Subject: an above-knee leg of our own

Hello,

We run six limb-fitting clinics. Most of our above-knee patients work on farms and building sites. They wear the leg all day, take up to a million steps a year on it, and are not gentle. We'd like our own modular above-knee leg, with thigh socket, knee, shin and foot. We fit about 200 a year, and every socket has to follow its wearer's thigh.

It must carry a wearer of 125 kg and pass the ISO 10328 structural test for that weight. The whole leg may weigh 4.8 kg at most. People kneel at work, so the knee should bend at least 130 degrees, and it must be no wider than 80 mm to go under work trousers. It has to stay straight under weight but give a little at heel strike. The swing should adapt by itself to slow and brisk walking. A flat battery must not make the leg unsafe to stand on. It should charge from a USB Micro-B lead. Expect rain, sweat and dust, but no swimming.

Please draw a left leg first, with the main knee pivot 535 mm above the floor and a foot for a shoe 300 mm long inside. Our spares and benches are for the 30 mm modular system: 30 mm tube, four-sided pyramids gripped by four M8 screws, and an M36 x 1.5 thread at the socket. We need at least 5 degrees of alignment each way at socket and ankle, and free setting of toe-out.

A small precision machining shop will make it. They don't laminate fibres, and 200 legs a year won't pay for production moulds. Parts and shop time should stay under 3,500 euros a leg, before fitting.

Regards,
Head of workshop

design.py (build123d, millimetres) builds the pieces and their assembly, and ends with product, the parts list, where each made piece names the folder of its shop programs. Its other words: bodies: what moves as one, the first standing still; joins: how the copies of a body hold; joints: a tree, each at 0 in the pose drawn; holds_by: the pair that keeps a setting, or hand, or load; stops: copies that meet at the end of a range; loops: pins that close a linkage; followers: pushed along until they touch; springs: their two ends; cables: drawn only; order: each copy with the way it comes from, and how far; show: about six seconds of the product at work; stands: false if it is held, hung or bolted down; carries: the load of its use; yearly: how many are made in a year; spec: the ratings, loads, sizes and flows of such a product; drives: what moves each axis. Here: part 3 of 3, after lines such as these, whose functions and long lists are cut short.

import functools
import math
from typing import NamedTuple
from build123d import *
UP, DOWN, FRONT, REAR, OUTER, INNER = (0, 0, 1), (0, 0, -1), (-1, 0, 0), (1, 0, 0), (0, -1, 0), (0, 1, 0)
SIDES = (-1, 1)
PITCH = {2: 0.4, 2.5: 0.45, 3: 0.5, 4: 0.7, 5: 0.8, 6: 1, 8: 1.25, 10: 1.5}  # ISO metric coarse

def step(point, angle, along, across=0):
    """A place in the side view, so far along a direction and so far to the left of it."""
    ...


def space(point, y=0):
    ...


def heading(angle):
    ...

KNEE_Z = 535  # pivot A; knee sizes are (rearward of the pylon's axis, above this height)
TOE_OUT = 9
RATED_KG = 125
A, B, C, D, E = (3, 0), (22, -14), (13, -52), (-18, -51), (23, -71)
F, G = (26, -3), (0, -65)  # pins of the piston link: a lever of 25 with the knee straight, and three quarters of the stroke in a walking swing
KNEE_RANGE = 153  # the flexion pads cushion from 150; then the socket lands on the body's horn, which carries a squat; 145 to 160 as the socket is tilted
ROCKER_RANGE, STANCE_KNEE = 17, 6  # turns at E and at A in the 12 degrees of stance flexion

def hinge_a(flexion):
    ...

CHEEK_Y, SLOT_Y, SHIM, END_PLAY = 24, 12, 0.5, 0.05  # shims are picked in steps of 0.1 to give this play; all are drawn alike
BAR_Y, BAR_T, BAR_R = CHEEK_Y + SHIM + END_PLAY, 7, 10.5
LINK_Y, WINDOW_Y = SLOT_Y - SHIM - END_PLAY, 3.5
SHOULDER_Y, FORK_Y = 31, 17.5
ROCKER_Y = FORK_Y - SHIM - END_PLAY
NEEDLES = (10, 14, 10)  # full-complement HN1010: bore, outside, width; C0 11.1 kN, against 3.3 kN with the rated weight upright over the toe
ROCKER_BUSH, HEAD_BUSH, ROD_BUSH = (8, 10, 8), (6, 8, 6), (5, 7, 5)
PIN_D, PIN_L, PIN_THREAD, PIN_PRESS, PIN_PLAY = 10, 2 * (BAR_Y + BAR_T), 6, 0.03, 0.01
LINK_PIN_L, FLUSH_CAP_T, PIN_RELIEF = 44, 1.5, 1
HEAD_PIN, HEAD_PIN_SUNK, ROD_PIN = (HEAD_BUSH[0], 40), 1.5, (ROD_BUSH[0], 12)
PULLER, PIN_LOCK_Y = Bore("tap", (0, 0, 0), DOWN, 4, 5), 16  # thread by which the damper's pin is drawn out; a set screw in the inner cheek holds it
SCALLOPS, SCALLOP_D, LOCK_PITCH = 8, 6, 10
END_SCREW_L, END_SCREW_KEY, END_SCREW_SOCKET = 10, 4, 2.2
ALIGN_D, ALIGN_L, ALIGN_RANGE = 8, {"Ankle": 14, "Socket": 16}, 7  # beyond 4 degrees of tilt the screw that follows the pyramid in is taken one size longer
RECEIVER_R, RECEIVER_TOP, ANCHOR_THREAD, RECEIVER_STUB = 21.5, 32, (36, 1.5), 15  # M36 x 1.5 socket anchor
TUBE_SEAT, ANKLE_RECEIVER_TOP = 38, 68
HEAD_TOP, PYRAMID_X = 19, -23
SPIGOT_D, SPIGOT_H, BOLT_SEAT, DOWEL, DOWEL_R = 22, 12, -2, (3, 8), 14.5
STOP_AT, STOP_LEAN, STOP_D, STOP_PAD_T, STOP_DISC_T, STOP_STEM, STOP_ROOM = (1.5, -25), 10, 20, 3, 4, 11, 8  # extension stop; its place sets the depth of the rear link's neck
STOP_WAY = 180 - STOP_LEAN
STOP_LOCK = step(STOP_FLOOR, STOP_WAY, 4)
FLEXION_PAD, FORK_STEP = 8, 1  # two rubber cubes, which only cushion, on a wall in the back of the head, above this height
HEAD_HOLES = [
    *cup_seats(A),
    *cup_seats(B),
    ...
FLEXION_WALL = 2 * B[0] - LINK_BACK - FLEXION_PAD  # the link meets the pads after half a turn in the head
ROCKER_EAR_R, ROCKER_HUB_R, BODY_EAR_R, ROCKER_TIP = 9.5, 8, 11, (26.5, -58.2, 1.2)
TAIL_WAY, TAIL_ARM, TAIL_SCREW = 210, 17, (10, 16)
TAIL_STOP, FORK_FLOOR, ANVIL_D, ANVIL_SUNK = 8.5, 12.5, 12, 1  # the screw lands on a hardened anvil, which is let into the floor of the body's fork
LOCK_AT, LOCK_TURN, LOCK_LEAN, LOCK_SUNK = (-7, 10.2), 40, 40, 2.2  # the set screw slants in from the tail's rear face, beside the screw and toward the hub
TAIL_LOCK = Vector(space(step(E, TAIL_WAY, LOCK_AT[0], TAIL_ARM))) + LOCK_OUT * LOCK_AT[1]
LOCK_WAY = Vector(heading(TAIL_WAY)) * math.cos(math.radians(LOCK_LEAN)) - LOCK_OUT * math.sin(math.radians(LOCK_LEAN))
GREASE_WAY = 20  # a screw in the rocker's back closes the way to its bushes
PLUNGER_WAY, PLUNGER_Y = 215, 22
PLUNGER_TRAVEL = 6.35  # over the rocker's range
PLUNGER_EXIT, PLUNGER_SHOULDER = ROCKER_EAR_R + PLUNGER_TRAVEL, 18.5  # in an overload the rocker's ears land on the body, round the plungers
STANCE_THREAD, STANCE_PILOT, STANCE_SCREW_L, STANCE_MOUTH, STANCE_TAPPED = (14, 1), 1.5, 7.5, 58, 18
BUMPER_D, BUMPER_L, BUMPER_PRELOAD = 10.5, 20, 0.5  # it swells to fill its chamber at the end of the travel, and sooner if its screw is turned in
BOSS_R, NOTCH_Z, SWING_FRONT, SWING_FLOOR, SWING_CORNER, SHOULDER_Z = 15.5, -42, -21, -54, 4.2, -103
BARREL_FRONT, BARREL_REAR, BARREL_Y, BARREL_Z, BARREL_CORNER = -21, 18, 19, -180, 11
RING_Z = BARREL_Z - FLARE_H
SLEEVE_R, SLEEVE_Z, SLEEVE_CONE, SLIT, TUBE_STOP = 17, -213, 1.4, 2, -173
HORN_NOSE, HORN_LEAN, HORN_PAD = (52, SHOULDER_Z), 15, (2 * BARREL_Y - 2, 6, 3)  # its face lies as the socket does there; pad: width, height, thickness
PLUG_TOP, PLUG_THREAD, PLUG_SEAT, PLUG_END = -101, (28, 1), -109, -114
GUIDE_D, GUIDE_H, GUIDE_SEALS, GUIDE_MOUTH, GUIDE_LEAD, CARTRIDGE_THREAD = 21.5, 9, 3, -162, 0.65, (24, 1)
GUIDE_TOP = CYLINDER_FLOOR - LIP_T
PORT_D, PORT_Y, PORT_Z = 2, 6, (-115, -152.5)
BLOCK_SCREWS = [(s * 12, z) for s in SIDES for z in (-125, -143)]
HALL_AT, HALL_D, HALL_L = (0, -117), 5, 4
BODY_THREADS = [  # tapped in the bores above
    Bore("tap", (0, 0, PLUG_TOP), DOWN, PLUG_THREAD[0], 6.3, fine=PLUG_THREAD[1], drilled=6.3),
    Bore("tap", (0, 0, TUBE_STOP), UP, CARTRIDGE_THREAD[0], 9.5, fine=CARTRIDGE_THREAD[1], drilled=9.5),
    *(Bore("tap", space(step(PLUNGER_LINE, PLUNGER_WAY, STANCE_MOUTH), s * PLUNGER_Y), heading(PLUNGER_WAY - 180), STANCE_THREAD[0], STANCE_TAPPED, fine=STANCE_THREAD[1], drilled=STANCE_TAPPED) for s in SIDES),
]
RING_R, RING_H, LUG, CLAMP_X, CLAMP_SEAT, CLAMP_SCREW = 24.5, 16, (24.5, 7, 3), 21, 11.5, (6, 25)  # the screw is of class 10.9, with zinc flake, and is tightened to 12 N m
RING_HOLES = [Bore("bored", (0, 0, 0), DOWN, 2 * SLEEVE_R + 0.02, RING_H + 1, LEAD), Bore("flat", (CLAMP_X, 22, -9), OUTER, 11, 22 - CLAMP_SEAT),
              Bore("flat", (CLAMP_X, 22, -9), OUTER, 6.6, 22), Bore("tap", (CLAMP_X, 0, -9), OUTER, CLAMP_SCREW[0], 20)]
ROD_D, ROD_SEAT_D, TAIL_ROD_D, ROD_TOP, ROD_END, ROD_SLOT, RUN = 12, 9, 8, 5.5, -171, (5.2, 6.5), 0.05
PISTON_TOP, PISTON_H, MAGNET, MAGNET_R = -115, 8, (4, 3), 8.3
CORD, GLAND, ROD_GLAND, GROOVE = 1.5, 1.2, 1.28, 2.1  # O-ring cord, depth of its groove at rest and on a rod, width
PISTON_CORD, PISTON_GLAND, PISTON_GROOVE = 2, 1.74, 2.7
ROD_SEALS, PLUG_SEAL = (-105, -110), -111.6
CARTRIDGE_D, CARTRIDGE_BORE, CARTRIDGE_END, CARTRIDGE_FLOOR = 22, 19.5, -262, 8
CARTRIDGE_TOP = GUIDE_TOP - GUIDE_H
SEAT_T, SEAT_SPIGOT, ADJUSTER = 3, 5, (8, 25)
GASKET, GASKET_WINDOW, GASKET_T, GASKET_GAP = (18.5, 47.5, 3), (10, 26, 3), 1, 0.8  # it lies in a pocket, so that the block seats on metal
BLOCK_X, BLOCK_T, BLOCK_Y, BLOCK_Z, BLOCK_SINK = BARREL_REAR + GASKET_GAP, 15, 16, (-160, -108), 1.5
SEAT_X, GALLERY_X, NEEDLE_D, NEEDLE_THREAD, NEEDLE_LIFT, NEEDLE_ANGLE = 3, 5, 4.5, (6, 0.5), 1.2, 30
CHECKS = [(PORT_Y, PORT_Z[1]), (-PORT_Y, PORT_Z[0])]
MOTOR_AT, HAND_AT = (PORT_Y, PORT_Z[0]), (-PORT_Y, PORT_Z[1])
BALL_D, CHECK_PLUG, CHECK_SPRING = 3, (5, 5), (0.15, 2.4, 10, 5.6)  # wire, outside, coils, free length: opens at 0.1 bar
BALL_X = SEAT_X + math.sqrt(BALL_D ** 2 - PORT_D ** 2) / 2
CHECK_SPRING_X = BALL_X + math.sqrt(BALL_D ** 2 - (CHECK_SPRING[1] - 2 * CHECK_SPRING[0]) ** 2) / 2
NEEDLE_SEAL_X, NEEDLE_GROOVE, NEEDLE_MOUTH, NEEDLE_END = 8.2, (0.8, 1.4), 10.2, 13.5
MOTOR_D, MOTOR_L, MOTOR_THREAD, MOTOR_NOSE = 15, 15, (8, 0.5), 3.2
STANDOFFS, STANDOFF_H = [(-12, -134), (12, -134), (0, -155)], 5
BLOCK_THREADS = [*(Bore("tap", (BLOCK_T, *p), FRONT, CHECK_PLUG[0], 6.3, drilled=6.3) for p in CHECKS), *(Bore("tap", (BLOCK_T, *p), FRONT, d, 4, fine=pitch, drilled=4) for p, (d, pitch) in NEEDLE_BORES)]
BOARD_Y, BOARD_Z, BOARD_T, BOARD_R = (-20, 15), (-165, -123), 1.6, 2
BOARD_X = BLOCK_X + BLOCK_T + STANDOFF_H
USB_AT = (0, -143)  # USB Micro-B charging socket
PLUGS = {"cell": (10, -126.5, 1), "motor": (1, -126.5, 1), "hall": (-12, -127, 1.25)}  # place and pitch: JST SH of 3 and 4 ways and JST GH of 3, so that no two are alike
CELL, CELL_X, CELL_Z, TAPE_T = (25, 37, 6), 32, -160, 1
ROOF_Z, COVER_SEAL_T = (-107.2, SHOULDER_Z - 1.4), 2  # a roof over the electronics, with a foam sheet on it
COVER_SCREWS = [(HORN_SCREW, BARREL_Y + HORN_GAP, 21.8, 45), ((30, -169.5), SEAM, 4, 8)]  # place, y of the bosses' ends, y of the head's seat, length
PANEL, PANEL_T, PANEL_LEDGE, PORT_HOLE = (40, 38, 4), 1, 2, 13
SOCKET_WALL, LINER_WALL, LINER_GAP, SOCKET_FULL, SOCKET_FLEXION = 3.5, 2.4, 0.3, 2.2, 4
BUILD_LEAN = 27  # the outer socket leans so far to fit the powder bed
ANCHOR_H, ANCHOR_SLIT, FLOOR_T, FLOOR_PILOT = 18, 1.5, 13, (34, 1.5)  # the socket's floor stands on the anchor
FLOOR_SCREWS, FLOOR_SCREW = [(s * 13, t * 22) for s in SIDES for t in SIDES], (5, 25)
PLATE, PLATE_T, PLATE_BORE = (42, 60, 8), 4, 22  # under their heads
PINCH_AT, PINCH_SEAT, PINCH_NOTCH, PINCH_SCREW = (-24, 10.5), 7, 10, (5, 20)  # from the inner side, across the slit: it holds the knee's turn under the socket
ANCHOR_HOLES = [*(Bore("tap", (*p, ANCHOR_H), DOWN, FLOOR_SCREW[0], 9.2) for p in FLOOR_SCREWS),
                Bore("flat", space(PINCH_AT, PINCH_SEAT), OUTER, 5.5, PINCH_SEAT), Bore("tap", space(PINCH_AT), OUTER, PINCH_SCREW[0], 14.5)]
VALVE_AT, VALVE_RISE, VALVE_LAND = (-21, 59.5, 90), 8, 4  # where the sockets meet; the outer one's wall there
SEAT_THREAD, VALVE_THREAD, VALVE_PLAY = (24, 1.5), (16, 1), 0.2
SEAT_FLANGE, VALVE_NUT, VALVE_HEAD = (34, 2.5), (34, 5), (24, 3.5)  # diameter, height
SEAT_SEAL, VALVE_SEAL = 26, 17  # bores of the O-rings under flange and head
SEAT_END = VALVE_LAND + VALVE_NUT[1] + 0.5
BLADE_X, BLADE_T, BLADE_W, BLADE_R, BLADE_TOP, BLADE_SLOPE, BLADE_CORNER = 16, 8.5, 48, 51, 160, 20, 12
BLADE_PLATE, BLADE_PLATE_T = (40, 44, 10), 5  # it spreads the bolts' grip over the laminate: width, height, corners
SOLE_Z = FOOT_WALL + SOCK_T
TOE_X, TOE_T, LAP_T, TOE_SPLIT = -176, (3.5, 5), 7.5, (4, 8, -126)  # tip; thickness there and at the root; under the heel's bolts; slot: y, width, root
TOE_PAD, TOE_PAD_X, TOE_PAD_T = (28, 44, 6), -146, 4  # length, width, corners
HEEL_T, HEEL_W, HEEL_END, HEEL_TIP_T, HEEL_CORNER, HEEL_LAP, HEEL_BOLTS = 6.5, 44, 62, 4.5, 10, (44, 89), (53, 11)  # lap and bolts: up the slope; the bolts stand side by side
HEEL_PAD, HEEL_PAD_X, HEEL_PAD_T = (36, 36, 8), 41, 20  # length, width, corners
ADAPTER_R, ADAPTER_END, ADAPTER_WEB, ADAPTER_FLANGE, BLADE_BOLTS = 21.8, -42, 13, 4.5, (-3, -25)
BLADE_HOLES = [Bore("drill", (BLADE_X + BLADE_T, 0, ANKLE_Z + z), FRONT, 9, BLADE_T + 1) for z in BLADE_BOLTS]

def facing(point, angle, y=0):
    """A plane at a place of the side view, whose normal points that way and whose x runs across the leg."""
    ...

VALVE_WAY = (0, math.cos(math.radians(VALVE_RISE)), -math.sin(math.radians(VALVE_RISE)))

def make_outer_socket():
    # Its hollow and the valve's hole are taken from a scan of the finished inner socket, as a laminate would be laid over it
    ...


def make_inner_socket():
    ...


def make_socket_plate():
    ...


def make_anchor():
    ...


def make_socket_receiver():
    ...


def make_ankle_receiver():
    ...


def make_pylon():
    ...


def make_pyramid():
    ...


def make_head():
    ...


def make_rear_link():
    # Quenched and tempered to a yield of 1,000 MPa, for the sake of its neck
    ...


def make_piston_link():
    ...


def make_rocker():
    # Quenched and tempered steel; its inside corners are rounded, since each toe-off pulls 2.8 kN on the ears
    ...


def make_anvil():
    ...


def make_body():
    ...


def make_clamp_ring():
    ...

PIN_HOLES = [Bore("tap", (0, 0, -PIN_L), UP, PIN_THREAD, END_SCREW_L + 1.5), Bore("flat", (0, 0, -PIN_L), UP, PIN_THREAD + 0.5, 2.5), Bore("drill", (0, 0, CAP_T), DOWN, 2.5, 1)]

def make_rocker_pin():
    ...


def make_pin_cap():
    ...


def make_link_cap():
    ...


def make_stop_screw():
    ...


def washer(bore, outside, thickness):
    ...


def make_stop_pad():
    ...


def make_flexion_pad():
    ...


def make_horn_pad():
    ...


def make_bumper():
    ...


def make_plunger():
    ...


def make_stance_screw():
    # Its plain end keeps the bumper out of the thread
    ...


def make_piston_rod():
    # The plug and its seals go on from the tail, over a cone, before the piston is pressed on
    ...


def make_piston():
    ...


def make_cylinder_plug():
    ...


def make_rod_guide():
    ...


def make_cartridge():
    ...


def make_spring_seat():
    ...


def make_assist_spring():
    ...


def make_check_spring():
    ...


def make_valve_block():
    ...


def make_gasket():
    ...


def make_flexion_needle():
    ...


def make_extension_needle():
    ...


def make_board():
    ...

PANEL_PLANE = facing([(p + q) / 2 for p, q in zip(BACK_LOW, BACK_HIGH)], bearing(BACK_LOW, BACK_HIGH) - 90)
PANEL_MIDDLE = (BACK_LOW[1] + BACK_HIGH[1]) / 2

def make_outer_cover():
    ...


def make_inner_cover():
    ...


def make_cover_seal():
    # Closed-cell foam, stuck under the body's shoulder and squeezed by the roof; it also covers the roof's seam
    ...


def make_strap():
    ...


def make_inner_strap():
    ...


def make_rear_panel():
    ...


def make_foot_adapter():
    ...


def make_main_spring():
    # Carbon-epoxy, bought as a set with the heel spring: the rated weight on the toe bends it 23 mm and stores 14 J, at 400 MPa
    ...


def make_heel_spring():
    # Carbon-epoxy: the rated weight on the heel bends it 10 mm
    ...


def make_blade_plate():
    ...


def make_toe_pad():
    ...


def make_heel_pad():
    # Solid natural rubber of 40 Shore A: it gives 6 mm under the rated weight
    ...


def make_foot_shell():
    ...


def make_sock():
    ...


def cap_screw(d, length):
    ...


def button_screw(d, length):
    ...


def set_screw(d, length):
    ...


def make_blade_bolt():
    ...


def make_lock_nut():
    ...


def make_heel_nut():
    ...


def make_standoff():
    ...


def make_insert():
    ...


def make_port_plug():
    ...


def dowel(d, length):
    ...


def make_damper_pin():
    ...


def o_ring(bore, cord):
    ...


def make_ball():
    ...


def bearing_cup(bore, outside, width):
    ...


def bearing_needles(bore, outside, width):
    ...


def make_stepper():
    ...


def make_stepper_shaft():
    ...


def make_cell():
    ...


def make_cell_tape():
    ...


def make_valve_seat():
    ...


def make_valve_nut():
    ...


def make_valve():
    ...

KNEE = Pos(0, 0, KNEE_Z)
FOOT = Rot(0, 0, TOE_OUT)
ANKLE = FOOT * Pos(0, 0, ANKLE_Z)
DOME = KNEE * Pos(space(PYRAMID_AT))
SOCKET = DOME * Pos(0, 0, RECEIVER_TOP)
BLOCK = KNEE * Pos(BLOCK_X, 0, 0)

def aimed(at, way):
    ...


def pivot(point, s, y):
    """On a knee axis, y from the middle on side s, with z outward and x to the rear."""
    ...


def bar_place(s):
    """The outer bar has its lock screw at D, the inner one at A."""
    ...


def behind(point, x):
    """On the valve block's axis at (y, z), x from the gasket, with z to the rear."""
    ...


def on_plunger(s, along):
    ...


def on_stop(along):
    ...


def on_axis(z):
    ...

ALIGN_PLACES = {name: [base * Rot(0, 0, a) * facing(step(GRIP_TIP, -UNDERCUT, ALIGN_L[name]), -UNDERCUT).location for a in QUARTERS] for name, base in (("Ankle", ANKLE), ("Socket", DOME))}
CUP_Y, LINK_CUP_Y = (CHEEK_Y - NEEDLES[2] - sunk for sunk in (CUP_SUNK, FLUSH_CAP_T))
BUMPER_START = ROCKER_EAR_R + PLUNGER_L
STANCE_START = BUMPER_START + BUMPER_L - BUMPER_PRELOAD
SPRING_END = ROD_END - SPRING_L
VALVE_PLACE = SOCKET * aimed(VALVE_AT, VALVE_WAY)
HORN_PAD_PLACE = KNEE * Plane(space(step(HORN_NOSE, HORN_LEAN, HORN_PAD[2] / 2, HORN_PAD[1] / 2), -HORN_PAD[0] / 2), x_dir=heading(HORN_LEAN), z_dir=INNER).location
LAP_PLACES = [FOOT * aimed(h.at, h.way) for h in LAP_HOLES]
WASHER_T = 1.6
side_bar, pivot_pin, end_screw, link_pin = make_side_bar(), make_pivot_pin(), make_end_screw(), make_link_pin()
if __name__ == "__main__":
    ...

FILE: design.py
    cup, needles, link_cap = bearing_cup(*NEEDLES), bearing_needles(*NEEDLES), make_link_cap()
    big_shim, small_shim, rocker_bush = washer(10.1, 16, SHIM), washer(8.1, 14, SHIM), washer(*ROCKER_BUSH)
    plunger, bumper, stance_screw, flexion_pad, seat = make_plunger(), make_bumper(), make_stance_screw(), make_flexion_pad(), make_spring_seat()
    ankle_screw, socket_screw = (set_screw(ALIGN_D, length) for length in ALIGN_L.values())
    lock_screw, set_lock, gallery_plug, check_plug = button_screw(3, 6), set_screw(4, 4), set_screw(3, 3), set_screw(*CHECK_PLUG)
    block_screw, board_screw, heel_bolt, heel_washer, heel_nut = cap_screw(3, 20), cap_screw(2.5, 5), button_screw(6, 25), washer(6.4, 12, WASHER_T), make_heel_nut()
    horn_screw, cover_screw = (pivot(p, 1, seat) * cap_screw(3, length) for p, _, seat, length in COVER_SCREWS)
    blade_bolt, blade_washer, standoff, ball, check_spring = make_blade_bolt(), washer(8.4, 16, WASHER_T), make_standoff(), make_ball(), make_check_spring()

    rod_seal, needle_seal, insert, floor_screw = o_ring(ROD_D, CORD), o_ring(2.8, 1), make_insert(), button_screw(*FLOOR_SCREW)
    assembly = Compound(children=[
        FOOT * make_foot_shell(),  # Foot shell-1
        FOOT * make_sock(),  # Sock-1
        FOOT * make_main_spring(),  # Main spring-1
        FOOT * make_heel_spring(),  # Heel spring-1
        FOOT * Pos(TOE_PAD_X, 0, SOLE_Z) * make_toe_pad(),  # Toe pad-1
        FOOT * Pos(HEEL_PAD_X, 0, SOLE_Z) * make_heel_pad(),  # Heel pad-1
        *[place * Pos(0, 0, -WASHER_T) * Rot(180, 0, 0) * heel_bolt for place in LAP_PLACES],  # Heel bolt
        *[place * Pos(0, 0, z) * heel_washer for z in (-WASHER_T, HEEL_T + LAP_T) for place in LAP_PLACES],  # Heel washer
        *[place * Pos(0, 0, HEEL_T + LAP_T + WASHER_T) * heel_nut for place in LAP_PLACES],  # Heel nut
        ANKLE * make_foot_adapter(),  # Foot adapter-1
        ANKLE * facing((BLADE_X + BLADE_T, sum(BLADE_BOLTS) / 2), 0).location * make_blade_plate(),  # Blade plate-1
        *[FOOT * aimed(h.at, REAR) * Pos(0, 0, BLADE_PLATE_T) * blade_washer for h in BLADE_HOLES],  # Blade washer
        *[FOOT * aimed(h.at, REAR) * Pos(0, 0, BLADE_PLATE_T + WASHER_T) * blade_bolt for h in BLADE_HOLES],  # Blade bolt
        ANKLE * make_ankle_receiver(),  # Ankle receiver-1
        *[place * ankle_screw for place in ALIGN_PLACES["Ankle"]],  # Ankle screw
        ANKLE * Pos(0, 0, TUBE_SEAT) * make_pylon(),  # Pylon-1
        KNEE * make_body(),  # Knee body-1
        KNEE * facing(step(E, TAIL_WAY, TAIL_STOP, TAIL_ARM), TAIL_WAY).location * make_anvil(),  # Anvil-1
        HORN_PAD_PLACE * make_horn_pad(),  # Horn pad-1
        on_axis(RING_Z) * make_clamp_ring(),  # Clamp ring-1
        on_axis(RING_Z) * aimed((CLAMP_X, CLAMP_SEAT, RING_HOLES[-1].at[2]), INNER) * cap_screw(*CLAMP_SCREW),  # Clamp screw-1
        *[bar_place(s) * side_bar for s in SIDES],  # Side bar
        *[pivot(p, s, PIN_L / 2) * pivot_pin for p, s in ((A, -1), (D, 1))],  # Pivot pin
        *[bar_place(s) * Pos(0, 0, BAR_T) * end_screw for s in SIDES],  # End screw
        *[bar_place(s) * Pos(LOCK_PITCH, 0, BAR_T) * lock_screw for s in SIDES],  # Lock screw
        *[pivot(p, s, CUP_Y) * cup for p in (A, D) for s in SIDES],  # Main bearing cup
        *[pivot(p, s, CUP_Y) * needles for p in (A, D) for s in SIDES],  # Main bearing needles
        *[pivot(p, s, CHEEK_Y) * big_shim for p in (A, D) for s in SIDES],  # Main shim
        KNEE * make_head(),  # Knee head-1
        DOME * make_pyramid(),  # Pyramid-1
        KNEE * aimed((PYRAMID_X, 0, BOLT_SEAT), DOWN) * cap_screw(10, 20),  # Centre bolt-1
        KNEE * Pos(PYRAMID_X + DOWEL_R, 0, HEAD_TOP - 5) * dowel(*DOWEL),  # Pyramid dowel-1
        on_stop(STOP_PAD_T) * make_stop_screw(),  # Stop screw-1
        on_stop(STOP_PAD_T) * make_stop_pad(),  # Stop pad-1
        KNEE * facing(step(STOP_LOCK, STOP_WAY, 0, 9), STOP_WAY + 90).location * set_lock,  # Set screw-1
        KNEE * aimed(TAIL_LOCK + LOCK_WAY * LOCK_SUNK, -LOCK_WAY) * set_lock,  # Set screw-2
        KNEE * facing(step(F, 0, HEAD_PIN[0] / 2 + 4), 0, PIN_LOCK_Y).location * set_lock,  # Set screw-3
        pivot(F, 1, CHEEK_Y - HEAD_PIN_SUNK) * make_damper_pin(),  # Damper pin-1
        *[KNEE * facing((FLEXION_WALL, FORK_STEP + FLEXION_PAD / 2), 0, s * (SLOT_Y - FLEXION_PAD / 2)).location * flexion_pad for s in SIDES],  # Flexion pad
        KNEE * make_rear_link(),  # Rear link-1
        *[pivot(p, 1, 0) * link_pin for p in (B, C)],  # Link pin
        *[pivot(p, s, LINK_CUP_Y) * cup for p in (B, C) for s in SIDES],  # Link bearing cup
        *[pivot(p, s, LINK_CUP_Y) * needles for p in (B, C) for s in SIDES],  # Link bearing needles
        *[pivot(p, s, CHEEK_Y - FLUSH_CAP_T) * link_cap for p in (B, C) for s in SIDES],  # Link cap
        *[pivot(p, s, LINK_Y) * big_shim for p in (B, C) for s in SIDES],  # Link shim
        *[pivot(E, s, ROCKER_Y) * small_shim for s in SIDES],  # Rocker shim
        pivot(E, -1, SHOULDER_Y) * make_rocker_pin(),  # Rocker pin-1
        pivot(E, 1, SHOULDER_Y - FLUSH_CAP_T) * make_pin_cap(),  # Pin cap-1
        KNEE * make_rocker(),  # Rocker-1
        *[pivot(E, s, ROCKER_Y - ROCKER_BUSH[2]) * rocker_bush for s in SIDES],  # Rocker bush
        KNEE * facing(step(E, TAIL_WAY, TAIL_STOP - TAIL_SCREW[1], TAIL_ARM), TAIL_WAY - 180).location * set_screw(*TAIL_SCREW),  # Rocker screw-1
        KNEE * facing(step(E, GREASE_WAY, ROCKER_HUB_R), GREASE_WAY).location * gallery_plug,  # Grease plug-1
        *[on_plunger(s, ROCKER_EAR_R) * plunger for s in SIDES],  # Plunger
        *[on_plunger(s, BUMPER_START - BUMPER_PRELOAD / 2) * bumper for s in SIDES],  # Bumper
        *[on_plunger(s, STANCE_START) * stance_screw for s in SIDES],  # Stance screw
        KNEE * make_piston_link(),  # Piston link-1
        pivot(F, 1, -HEAD_BUSH[2] / 2) * washer(*HEAD_BUSH),  # Head bush-1
        pivot(G, 1, -ROD_BUSH[2] / 2) * washer(*ROD_BUSH),  # Rod bush-1
        on_axis(G[1]) * make_piston_rod(),  # Piston rod-1
        pivot(G, 1, -ROD_PIN[1] / 2) * dowel(*ROD_PIN),  # Rod pin-1
        on_axis(PISTON_TOP) * make_piston(),  # Piston-1
        on_axis(PISTON_TOP - PISTON_H / 2) * o_ring(22.5, PISTON_CORD),  # Piston seal-1
        on_axis(PISTON_TOP - MAGNET[1]) * Pos(0, -MAGNET_R) * washer(0, *MAGNET),  # Magnet-1
        on_axis(PLUG_TOP) * make_cylinder_plug(),  # Cylinder plug-1
        on_axis(PLUG_SEAL) * o_ring(24, CORD),  # Plug seal-1
        *[on_axis(z) * rod_seal for z in ROD_SEALS],  # Rod seal
        on_axis(GUIDE_TOP) * make_rod_guide(),  # Rod guide-1
        on_axis(GUIDE_TOP - GUIDE_SEALS) * o_ring(19, CORD),  # Guide seal-1
        on_axis(GUIDE_TOP - GUIDE_SEALS) * o_ring(TAIL_ROD_D, CORD),  # Tail seal-1
        on_axis(CARTRIDGE_TOP) * make_cartridge(),  # Cartridge-1
        on_axis(ROD_END) * seat,  # Spring seat-1
        on_axis(SPRING_END) * Rot(180, 0, 0) * seat,  # Spring seat-2
        on_axis(SPRING_END) * make_assist_spring(),  # Assist spring-1
        on_axis(SPRING_END - ADJUSTER[1]) * Rot(180, 0, 0) * button_screw(*ADJUSTER),  # Adjuster-1
        on_axis(CARTRIDGE_END - 4) * make_lock_nut(),  # Lock nut-1
        behind((0, 0), -(GASKET_GAP + GASKET_T) / 2) * make_gasket(),  # Gasket-1
        BLOCK * make_valve_block(),  # Valve block-1
        *[behind(p, BLOCK_T - BLOCK_SINK) * block_screw for p in BLOCK_SCREWS],  # Block screw
        *[BLOCK * aimed((GALLERY_X, s * PORT_Y, z), way) * gallery_plug for z, way in zip(BLOCK_Z, (DOWN, UP)) for s in SIDES],  # Gallery plug
        *[behind(p, BALL_X) * ball for p in CHECKS],  # Check ball
        *[behind(p, CHECK_SPRING_X) * check_spring for p in CHECKS],  # Check spring
        *[behind(p, BLOCK_T) * check_plug for p in CHECKS],  # Check plug
        behind(MOTOR_AT, 0) * make_flexion_needle(),  # Flexion needle-1
        behind(HAND_AT, 0) * make_extension_needle(),  # Extension needle-1
        *[behind(p, NEEDLE_SEAL_X) * needle_seal for p in (MOTOR_AT, HAND_AT)],  # Needle seal
        behind(MOTOR_AT, BLOCK_T) * make_stepper(),  # Stepper-1
        behind(MOTOR_AT, NEEDLE_END - 1.3) * make_stepper_shaft(),  # Stepper shaft-1
        *[behind(p, BLOCK_T) * standoff for p in STANDOFFS],  # Standoff
        behind((0, 0), BLOCK_T + STANDOFF_H) * make_board(),  # Board-1
        *[behind(p, BLOCK_T + STANDOFF_H + BOARD_T) * board_screw for p in STANDOFFS],  # Board screw
        KNEE * Plane((CELL_X, BLOCK_Y, CELL_Z), x_dir=FRONT, z_dir=INNER).location * make_cell_tape(),  # Cell tape-1
        KNEE * Plane((CELL_X, BLOCK_Y + TAPE_T, CELL_Z), x_dir=FRONT, z_dir=INNER).location * make_cell(),  # Cell-1
        pivot(HALL_AT, -1, BARREL_Y - HALL_L) * washer(0, HALL_D, HALL_L + 1),  # Hall switch-1
        KNEE * make_outer_cover(),  # Outer cover-1
        KNEE * make_inner_cover(),  # Inner cover-1
        *[pivot(p, 1, -end) * insert for p, end, *_ in COVER_SCREWS],  # Insert
        horn_screw,  # Horn screw-1
        cover_screw,  # Cover screw-1
        KNEE * make_strap(),  # Strap-1
        KNEE * make_inner_strap(),  # Inner strap-1
        on_axis((SHOULDER_Z + ROOF_Z[1] - COVER_SEAL_T) / 2) * make_cover_seal(),  # Cover seal-1
        KNEE * PANEL_PLANE.offset(-PANEL_T).location * make_rear_panel(),  # Rear panel-1
        KNEE * PANEL_PLANE.location * Pos(USB_AT[0], USB_AT[1] - PANEL_MIDDLE) * make_port_plug(),  # Port plug-1
        DOME * make_socket_receiver(),  # Socket receiver-1
        *[place * socket_screw for place in ALIGN_PLACES["Socket"]],  # Socket screw
        SOCKET * make_anchor(),  # Anchor-1
        SOCKET * aimed(space(PINCH_AT, PINCH_SEAT), INNER) * cap_screw(*PINCH_SCREW),  # Pinch screw-1
        SOCKET * Rot(-BUILD_LEAN, 0, 0) * make_outer_socket(),  # Outer socket-1
        SOCKET * Pos(0, 0, ANCHOR_H + FLOOR_T) * make_socket_plate(),  # Socket plate-1
        *[SOCKET * Pos(*p, ANCHOR_H + FLOOR_T + PLATE_T) * floor_screw for p in FLOOR_SCREWS],  # Floor screw
        SOCKET * make_inner_socket(),  # Inner socket-1
        VALVE_PLACE * make_valve_seat(),  # Valve seat-1
        VALVE_PLACE * Pos(0, 0, -LINER_WALL - GLAND / 2) * o_ring(SEAT_SEAL, CORD),  # Seat seal-1
        VALVE_PLACE * Pos(0, 0, VALVE_LAND) * make_valve_nut(),  # Valve nut-1
        VALVE_PLACE * Pos(0, 0, SEAT_END) * make_valve(),  # Suction valve-1
        VALVE_PLACE * Pos(0, 0, SEAT_END + GLAND / 2) * o_ring(VALVE_SEAL, CORD),  # Valve seal-1
    ])


def knee(point, y=0):
    return [point[0], y, KNEE_Z + point[1]]


def copies(name, *numbers):
    return [f"{name}-{k}" for k in numbers]


def made(name, material, finish, **more):
    return {name: {"folder": name.lower().replace(" ", "_"), "material": material, "finish": finish, **more}}


def bought(name, what, **more):
    return {name: {"bought": what, **more}}


def thread(male, d, start, end, pitch=0):
    return {"male": male, "d": d, "pitch": pitch or PITCH[d], "from": [0, 0, start], "to": [0, 0, end]}


def tapped(*tables):
    return [{"male": False, "d": h.d, "pitch": h.pitch, "from": list(h.at), "to": list(Vector(h.at) + Vector(h.way) * h.depth)} for table in tables for h in table if h.kind == "tap"]


def put(names, way, travel=40, **more):
    return {"put": [names] if isinstance(names, str) else names, "from": list(way), "travel": travel, **more}


def put_pair(name, first, travel=40):
    """The copy on the outer side, then the one on the inner side."""
    return [put(f"{name}-{first + k}", way, travel) for k, way in enumerate((OUTER, INNER))]


def put_bearings(name, first):
    return [put([f"{name} cup-{first + k}", f"{name} needles-{first + k}"], way, 15) for k, way in enumerate((OUTER, INNER))]


def group(name, first, *steps):
    return {"group": name, "steps": [{"put": [first]}, *steps]}


def hinge(name, on, moves, point, **more):
    return {"name": name, "type": "hinge", "on": on, "moves": moves, "at": knee(point), "axis": INNER, **more}


def alignment(name, on, moves, centre, pyramid):
    """A receiver on its dome. With its four screws backed off it only sits there, and tilts."""
    # Only tilt and lean are settings: the screws turn it square to the pyramid. They get thread locker after the fitting
    screws = [f"{name} screw {k}" for k in (1, 2, 3, 4)]
    return [{"name": name, "type": "ball", "on": on, "moves": moves, "at": list(centre.position), "axis": UP, "holds_by": [f"{name.title()} screw-1", pyramid],
             "range": dict.fromkeys(("tilt", "lean", "turn"), [-ALIGN_RANGE, ALIGN_RANGE]), "after": dict.fromkeys(screws, BACK_OFF), "lifts_off": True},
            *({"name": screw, "type": "screw", "on": moves, "moves": screw, "at": list(place.position), "axis": list(Plane(place).z_dir), "pitch": PITCH[ALIGN_D], "range": [0, BACK_OFF]}
              for screw, place in zip(screws, ALIGN_PLACES[name.title()]))]


def leads(plug, colours, across, *points):
    """Wires that run side by side from an electric part to its plug on the board."""
    y, z, pitch = PLUGS[plug]
    for k, colour in enumerate(colours):
        aside = k - (len(colours) - 1) / 2
        run = [(Vector(p) + Vector(across) * (0.8 * aside), way) for p, way in points]
        run += [(Vector(BOARD_X + 10, y + pitch * aside, z + 3.5), DOWN), (Vector(BOARD_X + BOARD_T + 4.3, y + pitch * aside, z), FRONT)]
        yield {"d": 0.7, "finish": f"{colour} plastic", "through": [["shin", [p.X, p.Y, KNEE_Z + p.Z], way] for p, way in run]}


ALLOY, STAINLESS, HARD, TOUGH, BRASS = "aluminium 7075-T6", "stainless steel 303", "bearing steel 100Cr6", "alloy steel 42CrMo4", "brass C360"
BLACK, BLUE, SOCKET_PAINT = "#17171a anodised aluminium", "#3d86a0 anodised aluminium", "#1c3644 paint"
NEEDLE_BEARING = "full-complement drawn cup needle roller bearing HN 1010 (10 x 14 x 10), C0 11.1 kN, greased"
LEAVES = "carbon-epoxy spring set for a prosthetic foot (main leaf and heel leaf), size 28, for 125 kg"
STEPPER = "captive linear stepper motor 15 mm with M2 x 0.2 lead screw and M8 x 0.5 nose, 3.7 V 0.1 A, 15 N"
BACK_OFF = 5 * 360
ALIGNED = {"ankle.tilt": 0, "ankle.lean": 0, "ankle.turn": 0, "tube": 0}
FULL_BEND = hinge_a(KNEE_RANGE)
TOEWARD = list(Vector(FRONT).rotate(Axis.Z, TOE_OUT))
HEELWARD = [-v for v in TOEWARD]
OFF_SLOPE = list(Vector(heading(90 + BLADE_SLOPE)).rotate(Axis.Z, TOE_OUT))
UNDER_SLOPE = [-v for v in OFF_SLOPE]
LOCKED = {"Centre bolt-1": "Pyramid-1", "Cylinder plug-1": "Knee body-1", "Cartridge-1": "Knee body-1", "Stepper shaft-1": "Flexion needle-1", "Grease plug-1": "Rocker-1", "Set screw-3": "Knee head-1",
          "Valve nut-1": "Valve seat-1",
          **{f"{name}-{k}": holder for name, holder in (("Blade bolt", "Foot adapter-1"), ("Stance screw", "Knee body-1")) for k in (1, 2)},
          **dict.fromkeys(copies("Floor screw", 1, 2, 3, 4), "Anchor-1")}

product = {
    "name": "Modular above-knee prosthetic leg",
    "yearly": 200,
    "pieces": {
        **made("Outer socket", "PA12", SOCKET_PAINT),
        **made("Inner socket", "LDPE", "#e4e4e2 plastic"),
        **made("Anchor", ALLOY, SOCKET_PAINT, threads=[thread(False, ANCHOR_THREAD[0], 0, ANCHOR_H, ANCHOR_THREAD[1]), *tapped(ANCHOR_HOLES)]),
        **made("Socket plate", ALLOY, "aluminium"),
        **made("Socket receiver", ALLOY, BLUE, threads=[thread(True, ANCHOR_THREAD[0], RECEIVER_TOP + 3, RECEIVER_TOP + RECEIVER_STUB, ANCHOR_THREAD[1])]),
        **made("Pyramid", TOUGH, "blackened steel"),
        **made("Knee head", ALLOY, BLACK, threads=tapped(HEAD_HOLES)),
        **made("Side bar", ALLOY, BLACK),
        **made("Rear link", TOUGH, "nickel"),
        **made("Rocker", TOUGH, "nickel"),
        **made("Anvil", HARD, "nickel"),
        **made("Knee body", ALLOY, BLACK, threads=tapped(BODY_THREADS)),
        **made("Clamp ring", ALLOY, BLACK),
        **made("Pivot pin", HARD, "nickel", threads=tapped(PIN_HOLES)),
        **made("End screw", STAINLESS, "stainless steel", threads=[thread(True, PIN_THREAD, -2, -END_SCREW_L)]),
        **made("Link pin", HARD, "steel"),
        **made("Rocker pin", HARD, "nickel"),
        **made("Pin cap", "stainless steel 304", "stainless steel"),
        **made("Link cap", "stainless steel 304", "stainless steel"),
        **made("Stop screw", STAINLESS, "stainless steel", threads=[thread(True, 10, -STOP_DISC_T - 3, -STOP_DISC_T - STOP_STEM)]),
        **made("Stop pad", "TPU", "black rubber"),
        **made("Flexion pad", "TPU", "#77787a rubber"),
        **made("Horn pad", "TPU", "black rubber"),
        **made("Bumper", "TPU", "black rubber"),
        **made("Plunger", "phosphor bronze", "bronze"),
        **made("Stance screw", STAINLESS, "stainless steel", threads=[thread(True, STANCE_THREAD[0], STANCE_PILOT, STANCE_SCREW_L, STANCE_THREAD[1])]),
        **made("Piston link", TOUGH, "nickel"),
        **made("Piston rod", STAINLESS, "chrome"),
        **made("Piston", ALLOY, "aluminium"),
        **made("Cylinder plug", "phosphor bronze", "bronze", threads=[thread(True, PLUG_THREAD[0], 0, PLUG_SEAT - PLUG_TOP + 2.5, PLUG_THREAD[1])]),
        **made("Rod guide", "phosphor bronze", "bronze"),
        **made("Cartridge", "aluminium 6061-T6", "aluminium", threads=[thread(True, CARTRIDGE_THREAD[0], 0, TUBE_STOP - CARTRIDGE_TOP + 1, CARTRIDGE_THREAD[1]),
                                                                       thread(False, ADJUSTER[0], CARTRIDGE_END - CARTRIDGE_TOP, CARTRIDGE_END - CARTRIDGE_TOP + CARTRIDGE_FLOOR)]),
        **made("Spring seat", "acetal (POM)", "white plastic"),
        **made("Assist spring", "spring steel", "steel"),
        **made("Check spring", "stainless steel 304", "stainless steel"),
        **made("Valve block", "aluminium 6061-T6", "aluminium", threads=tapped(BLOCK_THREADS)),
        **made("Gasket", "rubber NBR", "black rubber"),
        **made("Flexion needle", BRASS, "brass"),
        **made("Extension needle", BRASS, "brass", threads=[thread(True, NEEDLE_THREAD[0], NEEDLE_END - 1, BLOCK_T + 2, NEEDLE_THREAD[1])]),
        **made("Board", "FR4", "green"),
        **made("Outer cover", "PA12", "#1a1a1c plastic"),
        **made("Inner cover", "PA12", "#1a1a1c plastic"),
        **made("Strap", "PA12", "#86d62c plastic", flexible=True),
        **made("Inner strap", "PA12", "#86d62c plastic", flexible=True),
        **made("Cover seal", "foam", "dark grey"),
        **made("Rear panel", "acrylic", "#1a1a1c plastic"),
        **made("Pylon", ALLOY, BLUE),
        **made("Ankle receiver", ALLOY, BLUE),
        **made("Foot adapter", TOUGH, "blackened steel"),
        **made("Blade plate", ALLOY, BLACK),
        **made("Toe pad", "rubber NBR", "black rubber"),
        **made("Heel pad", "rubber NR", "black rubber"),
        **made("Foot shell", "foam", "#d79f72 plastic"),
        **bought("Sock", "knitted UHMWPE foot sock, size 28", material="fabric", finish="black fabric", grams=14),
        **bought("Main spring", LEAVES, material="carbon fibre", finish="#17171a plastic", grams=150),
        **bought("Heel spring", LEAVES, material="carbon fibre", finish="#17171a plastic", grams=55),
        **bought("Valve seat", "flanged threaded housing M24 x 1.5 for a prosthetic socket's suction valve", material="aluminium", finish="aluminium", grams=12,
                 threads=[thread(True, SEAT_THREAD[0], 0, SEAT_END, SEAT_THREAD[1]), thread(False, VALVE_THREAD[0], SEAT_END, -LINER_WALL - SEAT_FLANGE[1], VALVE_THREAD[1])]),
        **bought("Valve nut", "ring nut M24 x 1.5 of that housing", material="aluminium", finish="aluminium", grams=6, threads=[thread(False, SEAT_THREAD[0], 0, VALVE_NUT[1], SEAT_THREAD[1])]),
        **bought("Suction valve", "screw-in one-way expulsion valve M16 x 1 for a thigh socket, with a release button", material="acetal", finish="white plastic", grams=5,
                 threads=[thread(True, VALVE_THREAD[0], 0, -10, VALVE_THREAD[1])]),
        **bought("Port plug", "silicone blanking plug for a 13 mm hole in a 1 mm panel", material="silicone", finish="black rubber", grams=0.6),
        **bought("Main bearing cup", NEEDLE_BEARING, material="steel", finish="steel", grams=2),
        **bought("Main bearing needles", NEEDLE_BEARING, material="steel", finish="steel", grams=2.6),
        **bought("Link bearing cup", NEEDLE_BEARING, material="steel", finish="steel", grams=2),
        **bought("Link bearing needles", NEEDLE_BEARING, material="steel", finish="steel", grams=2.6),
        **bought("Main shim", "shim ring DIN 988 10 x 16 x 0.5", material="steel", finish="steel", grams=0.5),
        **bought("Link shim", "shim ring DIN 988 10 x 16 x 0.5", material="steel", finish="steel", grams=0.5),
        **bought("Rocker shim", "shim ring DIN 988 8 x 14 x 0.5", material="steel", finish="steel", grams=0.4),
        **bought("Rocker bush", "wrapped composite bush 8 x 10 x 8", material="steel", finish="steel", grams=1.7),
        **bought("Head bush", "wrapped composite bush 6 x 8 x 6", material="steel", finish="steel", grams=1),
        **bought("Rod bush", "wrapped composite bush 5 x 7 x 5", material="steel", finish="steel", grams=0.7),
        **bought("Damper pin", "hardened pull-out dowel pin 6 m6 x 40 with M4 thread, ISO 8735", material="hardened steel", finish="steel", grams=8.2),
        **bought("Stepper", STEPPER, material="steel", finish="steel", grams=13, threads=[thread(True, MOTOR_THREAD[0], 0, -MOTOR_NOSE, MOTOR_THREAD[1])]),
        **bought("Stepper shaft", STEPPER, material="steel", finish="steel", grams=0.3, threads=[thread(True, 2, 0, 3)]),
        **bought("Cell", "lithium pouch cell 602535, 3.7 V, 0.5 Ah, with protection and thermistor", finish="aluminium", grams=10),
        **bought("Cell tape", "double-sided foam tape 25 x 37 x 1", material="foam", finish="grey", grams=0.2),
        **bought("Hall switch", "potted micropower Hall switch, 5 mm barrel, 3.3 V 0.1 mA", material="plastic", finish="black plastic", grams=0.3),
        **bought("Standoff", "hexagon standoff M2.5 x 5, male 6", material="brass", finish="brass", grams=0.9, threads=[thread(True, 2.5, 0, -6), thread(False, 2.5, STANDOFF_H, STANDOFF_H - 4.2)]),
        **{name: {"bought": what, "finish": "stainless steel"} for name, what in {
            "Ankle screw": "ISO4026 M8x14", "Socket screw": "ISO4026 M8x16", "Set screw": "ISO4026 M4x4", "Rocker screw": "ISO4026 M10x16", "Gallery plug": "ISO4026 M3x3", "Grease plug": "ISO4026 M3x3", "Check plug": "ISO4026 M5x5",
            "Centre bolt": "ISO4762 M10x20", "Block screw": "ISO4762 M3x20", "Pinch screw": "ISO4762 M5x20", "Board screw": "ISO4762 M2.5x5",
            "Lock screw": "ISO7380 M3x6", "Cover screw": "ISO4762 M3x8", "Horn screw": "ISO4762 M3x45", "Floor screw": "ISO7380 M5x25", "Adjuster": "ISO7380 M8x25", "Lock nut": "ISO4035 M8",
            "Blade bolt": "ISO4017 M8x25", "Blade washer": "ISO7089 M8", "Heel bolt": "ISO7380 M6x25", "Heel washer": "ISO7089 M6", "Heel nut": "ISO7040 M6"}.items()},
        "Clamp screw": {"bought": "ISO4762 M6x25", "finish": "zinc steel"},  # class 10.9

        **{name: {"bought": what} for name, what in {
            "Pyramid dowel": "ISO2338 3x8", "Rod pin": "ISO2338 5x12",
            "Piston seal": "ORING 22.5x2", "Plug seal": "ORING 24x1.5", "Rod seal": "ORING 12x1.5", "Guide seal": "ORING 19x1.5", "Tail seal": "ORING 8x1.5", "Needle seal": "ORING 2.8x1",
            "Seat seal": "ORING 26x1.5", "Valve seal": "ORING 17x1.5", "Magnet": "MAGNET 4x3", "Insert": "INSERT M3x4", "Check ball": "BALL 3"}.items()},
    },
    "bodies": {
        "foot": ["Foot shell-1", "Sock-1", "Main spring-1", "Heel spring-1", "Toe pad-1", "Heel pad-1", "Foot adapter-1", "Blade plate-1", *copies("Heel washer", 1, 2, 3, 4),
                 *(c for name in ("Heel bolt", "Heel nut", "Blade washer", "Blade bolt") for c in copies(name, 1, 2))],
        "pylon": ["Ankle receiver-1", "Pylon-1"],
        "shin": ["Knee body-1", "Anvil-1", "Horn pad-1", "Clamp ring-1", "Clamp screw-1", *copies("Main bearing cup", 3, 4), *copies("Main shim", 3, 4), "Rocker pin-1", "Pin cap-1", *copies("Bumper", 1, 2), *copies("Stance screw", 1, 2),
                 "Cylinder plug-1", "Plug seal-1", *copies("Rod seal", 1, 2), "Rod guide-1", "Guide seal-1", "Tail seal-1", "Cartridge-1", "Spring seat-2", "Assist spring-1", "Adjuster-1", "Lock nut-1",
                 "Gasket-1", "Valve block-1", *(c for name in ("Block screw", "Gallery plug") for c in copies(name, 1, 2, 3, 4)),
                 *(c for name in ("Check ball", "Check spring", "Check plug", "Insert") for c in copies(name, 1, 2)), "Horn screw-1", "Cover screw-1", "Extension needle-1", "Needle seal-2", "Stepper-1",
                 *copies("Standoff", 1, 2, 3), "Board-1", *copies("Board screw", 1, 2, 3), "Cell tape-1", "Cell-1", "Hall switch-1", "Outer cover-1", "Inner cover-1",
                 "Strap-1", "Inner strap-1", "Cover seal-1", "Rear panel-1", "Port plug-1"],
        "side bars": [*(c for name in ("Side bar", "Pivot pin", "End screw", "Lock screw") for c in copies(name, 1, 2)), *copies("Main bearing needles", 1, 2, 3, 4)],
        "head": ["Knee head-1", "Pyramid-1", "Centre bolt-1", "Pyramid dowel-1", "Stop screw-1", "Stop pad-1", "Set screw-1", "Set screw-3", "Damper pin-1",
                 *(c for name in ("Main bearing cup", "Main shim", "Flexion pad", "Link bearing cup", "Link cap", "Link shim") for c in copies(name, 1, 2))],
        "rear link": ["Rear link-1", *copies("Link pin", 1, 2), *copies("Link bearing needles", 1, 2, 3, 4)],
        "rocker": ["Rocker-1", "Rocker screw-1", "Set screw-2", "Grease plug-1", *copies("Rocker bush", 1, 2), *copies("Rocker shim", 1, 2), *(c for name in ("Link bearing cup", "Link cap", "Link shim") for c in copies(name, 3, 4))],
        "outer plunger": ["Plunger-1"],
        "inner plunger": ["Plunger-2"],
        "piston link": ["Piston link-1", "Head bush-1", "Rod bush-1"],
        "piston": ["Piston rod-1", "Rod pin-1", "Piston-1", "Piston seal-1", "Magnet-1", "Spring seat-1"],
        "needle": ["Flexion needle-1", "Needle seal-1", "Stepper shaft-1"],
        "receiver": ["Socket receiver-1"],
        "socket": ["Anchor-1", "Pinch screw-1", "Outer socket-1", "Socket plate-1", *copies("Floor screw", 1, 2, 3, 4), "Inner socket-1", "Valve seat-1", "Seat seal-1", "Valve nut-1",
                   "Suction valve-1", "Valve seal-1"],
        **{f"{name.lower()} screw {k}": [f"{name} screw-{k}"] for name in ALIGN_L for k in (1, 2, 3, 4)},
    },
    "joins": [
        ["Anvil-1", "Knee body-1", "glue"], ["Horn pad-1", "Knee body-1", "glue"], ["Pylon-1", "Ankle receiver-1", "glue"], ["Toe pad-1", "Main spring-1", "glue"], ["Heel pad-1", "Heel spring-1", "glue"],
        ["Clamp ring-1", "Knee body-1", "clamp"], ["Stop pad-1", "Stop screw-1", "glue"], ["Pyramid dowel-1", "Knee head-1", "press"],
        *([f"Main bearing cup-{k}", "Knee head-1" if k < 3 else "Knee body-1", "press"] for k in (1, 2, 3, 4)),
        *([f"{name}-{k}", "Knee head-1" if k < 3 else "Rocker-1", how] for name, how in (("Link bearing cup", "press"), ("Link cap", "glue")) for k in (1, 2, 3, 4)),
        *(join for k in (1, 2) for join in ([f"Link pin-{k}", "Rear link-1", "press"], [f"Flexion pad-{k}", "Knee head-1", "glue"])),
        *([f"Rocker bush-{k}", "Rocker-1", "press"] for k in (1, 2)),
        ["Rocker pin-1", "Knee body-1", "press"], ["Pin cap-1", "Knee body-1", "glue"], ["Head bush-1", "Piston link-1", "press"], ["Rod bush-1", "Piston link-1", "press"],
        *([f"Pivot pin-{k}", f"Side bar-{k}", "press"] for k in (1, 2)),
        *([f"{name}-{k + 1}", "Valve block-1", "glue"] for name, count in (("Gallery plug", 4), ("Check plug", 2)) for k in range(count)),  # thread sealant
        ["Rod pin-1", "Piston rod-1", "press"], ["Piston-1", "Piston rod-1", "press"], ["Magnet-1", "Piston-1", "glue"], ["Hall switch-1", "Knee body-1", "glue"],
        ["Cell tape-1", "Valve block-1", "glue"], ["Cell-1", "Cell tape-1", "glue"], ["Strap-1", "Outer cover-1", "glue"], ["Inner strap-1", "Inner cover-1", "glue"], ["Rear panel-1", "Outer cover-1", "glue"],
        ["Cover seal-1", "Knee body-1", "glue"], ["Port plug-1", "Rear panel-1", "snap"],
        *([f"Insert-{k}", "Outer cover-1", "press"] for k in (1, 2)),  # melted in
        *([screw, holder, "glue"] for screw, holder in LOCKED.items()),  # thread locker
    ],
    "joints": [
        *alignment("ankle", "foot", "pylon", ANKLE, "Foot adapter-1"),
        {"name": "tube", "type": "hinge", "on": "pylon", "moves": "shin", "at": knee((0, RING_Z)), "axis": UP, "holds_by": ["Knee body-1", "Pylon-1"]},
        hinge("front pivot", "shin", "side bars", D),
        hinge("knee", "side bars", "head", A, range=[0, FULL_BEND], after={**ALIGNED, "stance": 0}, holds_by="load"),  # the thigh swings it, and the wearer's weight keeps it straight
        hinge("rear pivot", "head", "rear link", B),
        hinge("stance", "shin", "rocker", E, range=[-ROCKER_RANGE, 0], after={**ALIGNED, "knee": STANCE_KNEE}),
        hinge("link pin", "head", "piston link", F),
        {"name": "piston", "type": "slide", "on": "shin", "moves": "piston", "at": knee(G), "axis": DOWN},
        *({"name": name, "type": "slide", "on": "shin", "moves": name, "at": list(on_plunger(s, PLUNGER_EXIT).position), "axis": heading(PLUNGER_WAY), "range": [0, PLUNGER_TRAVEL]}
          for name, s in (("outer plunger", -1), ("inner plunger", 1))),
        {"name": "valve", "type": "slide", "on": "shin", "moves": "needle", "at": list(behind(MOTOR_AT, NEEDLE_SEAL_X).position), "axis": FRONT, "range": [0, NEEDLE_LIFT]},
        *alignment("socket", "head", "receiver", DOME, "Pyramid-1"),
        # The receiver fits its pyramid four ways, so a quarter turn of the thread reaches every angle of the knee under the socket
        {"name": "socket rotation", "type": "screw", "on": "receiver", "moves": "socket", "at": list(SOCKET.position), "axis": UP, "pitch": ANCHOR_THREAD[1], "range": [0, 90],
         "holds_by": ["Anchor-1", "Socket receiver-1"]},
    ],
    "loops": [{"between": ["rear link", "rocker"], "at": knee(C), "axis": INNER}, {"between": ["piston link", "piston"], "at": knee(G), "axis": INNER}],
    "stops": [{"joint": "knee", "at": 0, "between": ["Stop pad-1", "Rear link-1"]}, {"joint": "knee", "at": FULL_BEND, "between": ["Horn pad-1", "Outer socket-1"]},
              {"joint": "stance", "at": 0, "between": ["Rocker screw-1", "Anvil-1"]}, {"joint": "stance", "at": -ROCKER_RANGE, "between": ["Rocker-1", "Knee body-1"]},
              {"joint": "valve", "at": NEEDLE_LIFT, "between": ["Flexion needle-1", "Valve block-1"]}],
    "followers": [{"joint": name, "between": [f"Plunger-{k}", "Rocker-1"], "toward": -1} for k, name in ((1, "outer plunger"), (2, "inner plunger"))],
    "springs": [{"copy": "Assist spring-1", "from": ["shin", knee((0, SPRING_END))], "to": ["piston", knee((0, ROD_END))]},
                *({"copy": f"Bumper-{k}", "from": ["shin", list(on_plunger(s, STANCE_START).position)], "to": [name, list(on_plunger(s, BUMPER_START).position)]}
                  for k, name, s in ((1, "outer plunger", -1), (2, "inner plunger", 1)))],
    "drives": [{"joint": "valve", "by": ["Stepper-1", "Stepper shaft-1"], "rated": 15, "peak": 15, "speed": 5}],
    # Supply: one lithium cell, 3.7 V, behind a resettable fuse of 0.5 A, charged at 0.2 A from the USB socket (5 V); a regulator gives 3.3 V, 0.15 A.
    # Stepper: two coils of 35 ohms on two DRV8837 bridges, by four wires. Its screw locks itself, so the valve stays set without power.
    # Hall switch: 3.3 V, ground and one input of the radio module, by three wires. The accelerometer is on the board.
    # Nothing drives the knee, so there is no brake and no stop button. All wiring stays on the shin
    "cables": [
        *leads("cell", ("red", "white", "black"), INNER, ((40, 19.5, -123), UP), ((44, 17, -118.8), (1, -1, 0))),
        *leads("motor", ("blue", "yellow", "black", "red"), DOWN, ((42, -1.5, -115.5), OUTER), ((45, -5.5, -119), (1, 0, -1))),
        *leads("hall", ("red", "yellow", "black"), DOWN, ((0, -20, -117), OUTER), ((5, -24, -121.5), (1, 0, -0.3)), ((25, -22, -122), REAR), ((42, -20, -120), (1, 0.3, 0))),
    ],
    "order": [
        {"put": ["Knee body-1"]},
        *put_bearings("Main bearing", 3),
        group("guide", "Rod guide-1", put("Guide seal-1", UP, 10), put("Tail seal-1", UP, 10)),
        put("@guide", DOWN, 70),
        group("plug", "Cylinder plug-1", put("Plug seal-1", DOWN, 10), put("Rod seal-1", UP, 10), put("Rod seal-2", DOWN, 10)),
        group("piston link", "Piston link-1", put(["Head bush-1", "Rod bush-1"], OUTER, 10)),
        group("crown", "Piston-1", put("Piston seal-1", DOWN, 10), put("Magnet-1", UP, 10)),
        group("piston", "Piston rod-1", put("@plug", DOWN, 80), put("@crown", DOWN, 70), put("@piston link", UP, 20), put("Rod pin-1", INNER, 15)),
        put("@piston", UP, 140),
        group("rocker", "Rocker-1", *put_pair("Rocker bush", 1, 15), put("Rocker screw-1", heading(TAIL_WAY - 180), 20), put("Set screw-2", -LOCK_WAY, 10), put("Grease plug-1", heading(GREASE_WAY), 10)),
        put("Anvil-1", heading(TAIL_WAY - 180), 40),
        put("@rocker", heading(TAIL_WAY - 180), 60),
        put(copies("Rocker shim", 1, 2), heading(TAIL_WAY - 210), 30),
        put("Rocker pin-1", OUTER, 60),
        put("Pin cap-1", INNER, 10),
        put("Rear link-1", heading(115), 80),
        put(copies("Link shim", 3, 4), heading(60), 30),
        put("Link pin-2", OUTER, 50),
        *put_bearings("Link bearing", 3),
        *put_pair("Link cap", 3, 10),
        put(copies("Plunger", 1, 2), heading(PLUNGER_WAY), 60),
        put(copies("Bumper", 1, 2), heading(PLUNGER_WAY), 50),
        put(copies("Stance screw", 1, 2), heading(PLUNGER_WAY), 30),
        group("head", "Knee head-1", *put_bearings("Main bearing", 1), put("Pyramid dowel-1", UP, 10), put("Pyramid-1", UP, 15), put("Centre bolt-1", DOWN, 60),
              put("Stop screw-1", heading(STOP_WAY - 180), 50), put("Stop pad-1", heading(STOP_WAY - 180), 40), put("Set screw-1", heading(STOP_WAY + 90), 15), put(copies("Flexion pad", 1, 2), REAR, 30)),
        put("@head", heading(100), 70),
        put(copies("Link shim", 1, 2), REAR, 30),
        put("Link pin-1", OUTER, 50),
        *put_bearings("Link bearing", 1),
        *put_pair("Link cap", 1, 10),
        put("Damper pin-1", INNER, 45),
        put("Set screw-3", REAR, 15),
        put(copies("Main shim", 1, 3), OUTER, 10),
        put(copies("Main shim", 2, 4), INNER, 10),
        group("outer bar", "Side bar-1", put("Pivot pin-1", OUTER, 70)),
        group("inner bar", "Side bar-2", put("Pivot pin-2", INNER, 70)),
        put("@outer bar", OUTER, 70), put("@inner bar", INNER, 70), *put_pair("End screw", 1, 15), *put_pair("Lock screw", 1, 10),
        group("cartridge", "Cartridge-1", put("Spring seat-2", UP, 100), put("Assist spring-1", UP, 100), put("Spring seat-1", UP, 20)),
        put("@cartridge", DOWN, 60),
        group("adjuster", "Adjuster-1", put("Lock nut-1", UP, 30)),
        put("@adjuster", DOWN, 25),
        group("extension needle", "Extension needle-1", put("Needle seal-2", FRONT, 15)),
        group("flexion needle", "Flexion needle-1", put("Needle seal-1", FRONT, 15), put(["Stepper-1", "Stepper shaft-1"], REAR, 10)),
        group("valve block", "Valve block-1", put(copies("Gallery plug", 1, 2), DOWN, 10), put(copies("Gallery plug", 3, 4), UP, 10), put(copies("Check ball", 1, 2), REAR, 20),
              put(copies("Check spring", 1, 2), REAR, 20), put(copies("Check plug", 1, 2), REAR, 10), put("@extension needle", REAR, 20), put("@flexion needle", REAR, 20)),
        put("Gasket-1", REAR, 20),
        put("@valve block", REAR, 30),
        put(copies("Block screw", 1, 2, 3, 4), REAR, 30),
        put(copies("Standoff", 1, 2, 3), REAR, 15),
        put("Board-1", REAR, 20),
        put(copies("Board screw", 1, 2, 3), REAR, 15),
        put("Cell tape-1", INNER, 15),
        put("Cell-1", INNER, 15),
        put("Hall switch-1", OUTER, 10),
        put("Cover seal-1", REAR, 40),
        put("Horn pad-1", heading(HORN_LEAN), 10),
        group("outer cover", "Outer cover-1", put(copies("Insert", 1, 2), INNER, 10), put("Strap-1", OUTER)),
        group("inner cover", "Inner cover-1", put("Inner strap-1", INNER)),
        put("@outer cover", OUTER), put("@inner cover", INNER),
        put(["Horn screw-1", "Cover screw-1"], INNER, 60),
        put("Rear panel-1", REAR, 10),
        put("Port plug-1", REAR, 10),
        put("Clamp ring-1", DOWN, 90),
        group("pylon", "Ankle receiver-1", put("Pylon-1", UP)),
        put("@pylon", DOWN, 100),
        put("Clamp screw-1", INNER),
        group("foot", "Main spring-1", put("Heel spring-1", UNDER_SLOPE, 20), put(copies("Heel washer", 1, 2), UNDER_SLOPE, 10), put(copies("Heel bolt", 1, 2), UNDER_SLOPE, 30),
              put(copies("Heel washer", 3, 4), OFF_SLOPE, 15), put(copies("Heel nut", 1, 2), OFF_SLOPE, 15), put(["Toe pad-1", "Heel pad-1"], DOWN, 15), put("Foot adapter-1", TOEWARD, 30),
              put("Blade plate-1", HEELWARD, 10), put(copies("Blade washer", 1, 2), HEELWARD, 10), put(copies("Blade bolt", 1, 2), HEELWARD, 35), put("Sock-1", TOEWARD, 260), put("Foot shell-1", TOEWARD, 280)),
        put("@foot", DOWN, 30),
        *(put(f"Ankle screw-{k + 1}", Plane(place).z_dir, 20) for k, place in enumerate(ALIGN_PLACES["Ankle"])),
        group("valve seat", "Valve seat-1", put("Seat seal-1", VALVE_WAY, 15)),
        group("valve", "Suction valve-1", put("Valve seal-1", -Vector(VALVE_WAY), 20)),
        group("socket", "Anchor-1", put("Socket receiver-1", DOWN, 20), put("Pinch screw-1", INNER), put("Outer socket-1", UP, 20), put("Socket plate-1", UP, 450),
              put(copies("Floor screw", 1, 2, 3, 4), UP, 470), put("Inner socket-1", heading(90 - SOCKET_FLEXION), 450),
              {"put": ["@valve seat"], "path": [list(Vector(VALVE_WAY) * -40), list(Vector(heading(90 - SOCKET_FLEXION)) * 420)]}, put("Valve nut-1", VALVE_WAY, 15), put("@valve", VALVE_WAY, 20)),
        put("@socket", UP, 30),
        *(put(f"Socket screw-{k + 1}", Plane(place).z_dir, 20) for k, place in enumerate(ALIGN_PLACES["Socket"])),
    ],
    "show": [
        {"move": {**ALIGNED, "stance": -ROCKER_RANGE, "knee": STANCE_KNEE}, "seconds": 0.6},  # heel strike
        {"move": {**ALIGNED, "stance": 0, "knee": 0}, "seconds": 0.5},
        {"move": {**ALIGNED, "stance": 0, "knee": hinge_a(65), "valve": NEEDLE_LIFT}, "seconds": 0.9},  # swing
        {"move": {**ALIGNED, "stance": 0, "knee": 0}, "seconds": 0.8},
        {"move": {**ALIGNED, "stance": 0, "knee": FULL_BEND, "valve": 0}, "seconds": 1.8},  # squatting
        {"move": {**ALIGNED, "stance": 0, "knee": 0}, "seconds": 1.4},
    ],
    "stands": False,  # the wearer's thigh holds it
    "carries": [{"on": ["Outer socket-1"], "newtons": round(RATED_KG * 9.81)}],  # the wearer bears on the soft inner socket, which this one backs all round
    "spec": {"grams": 3940},
}
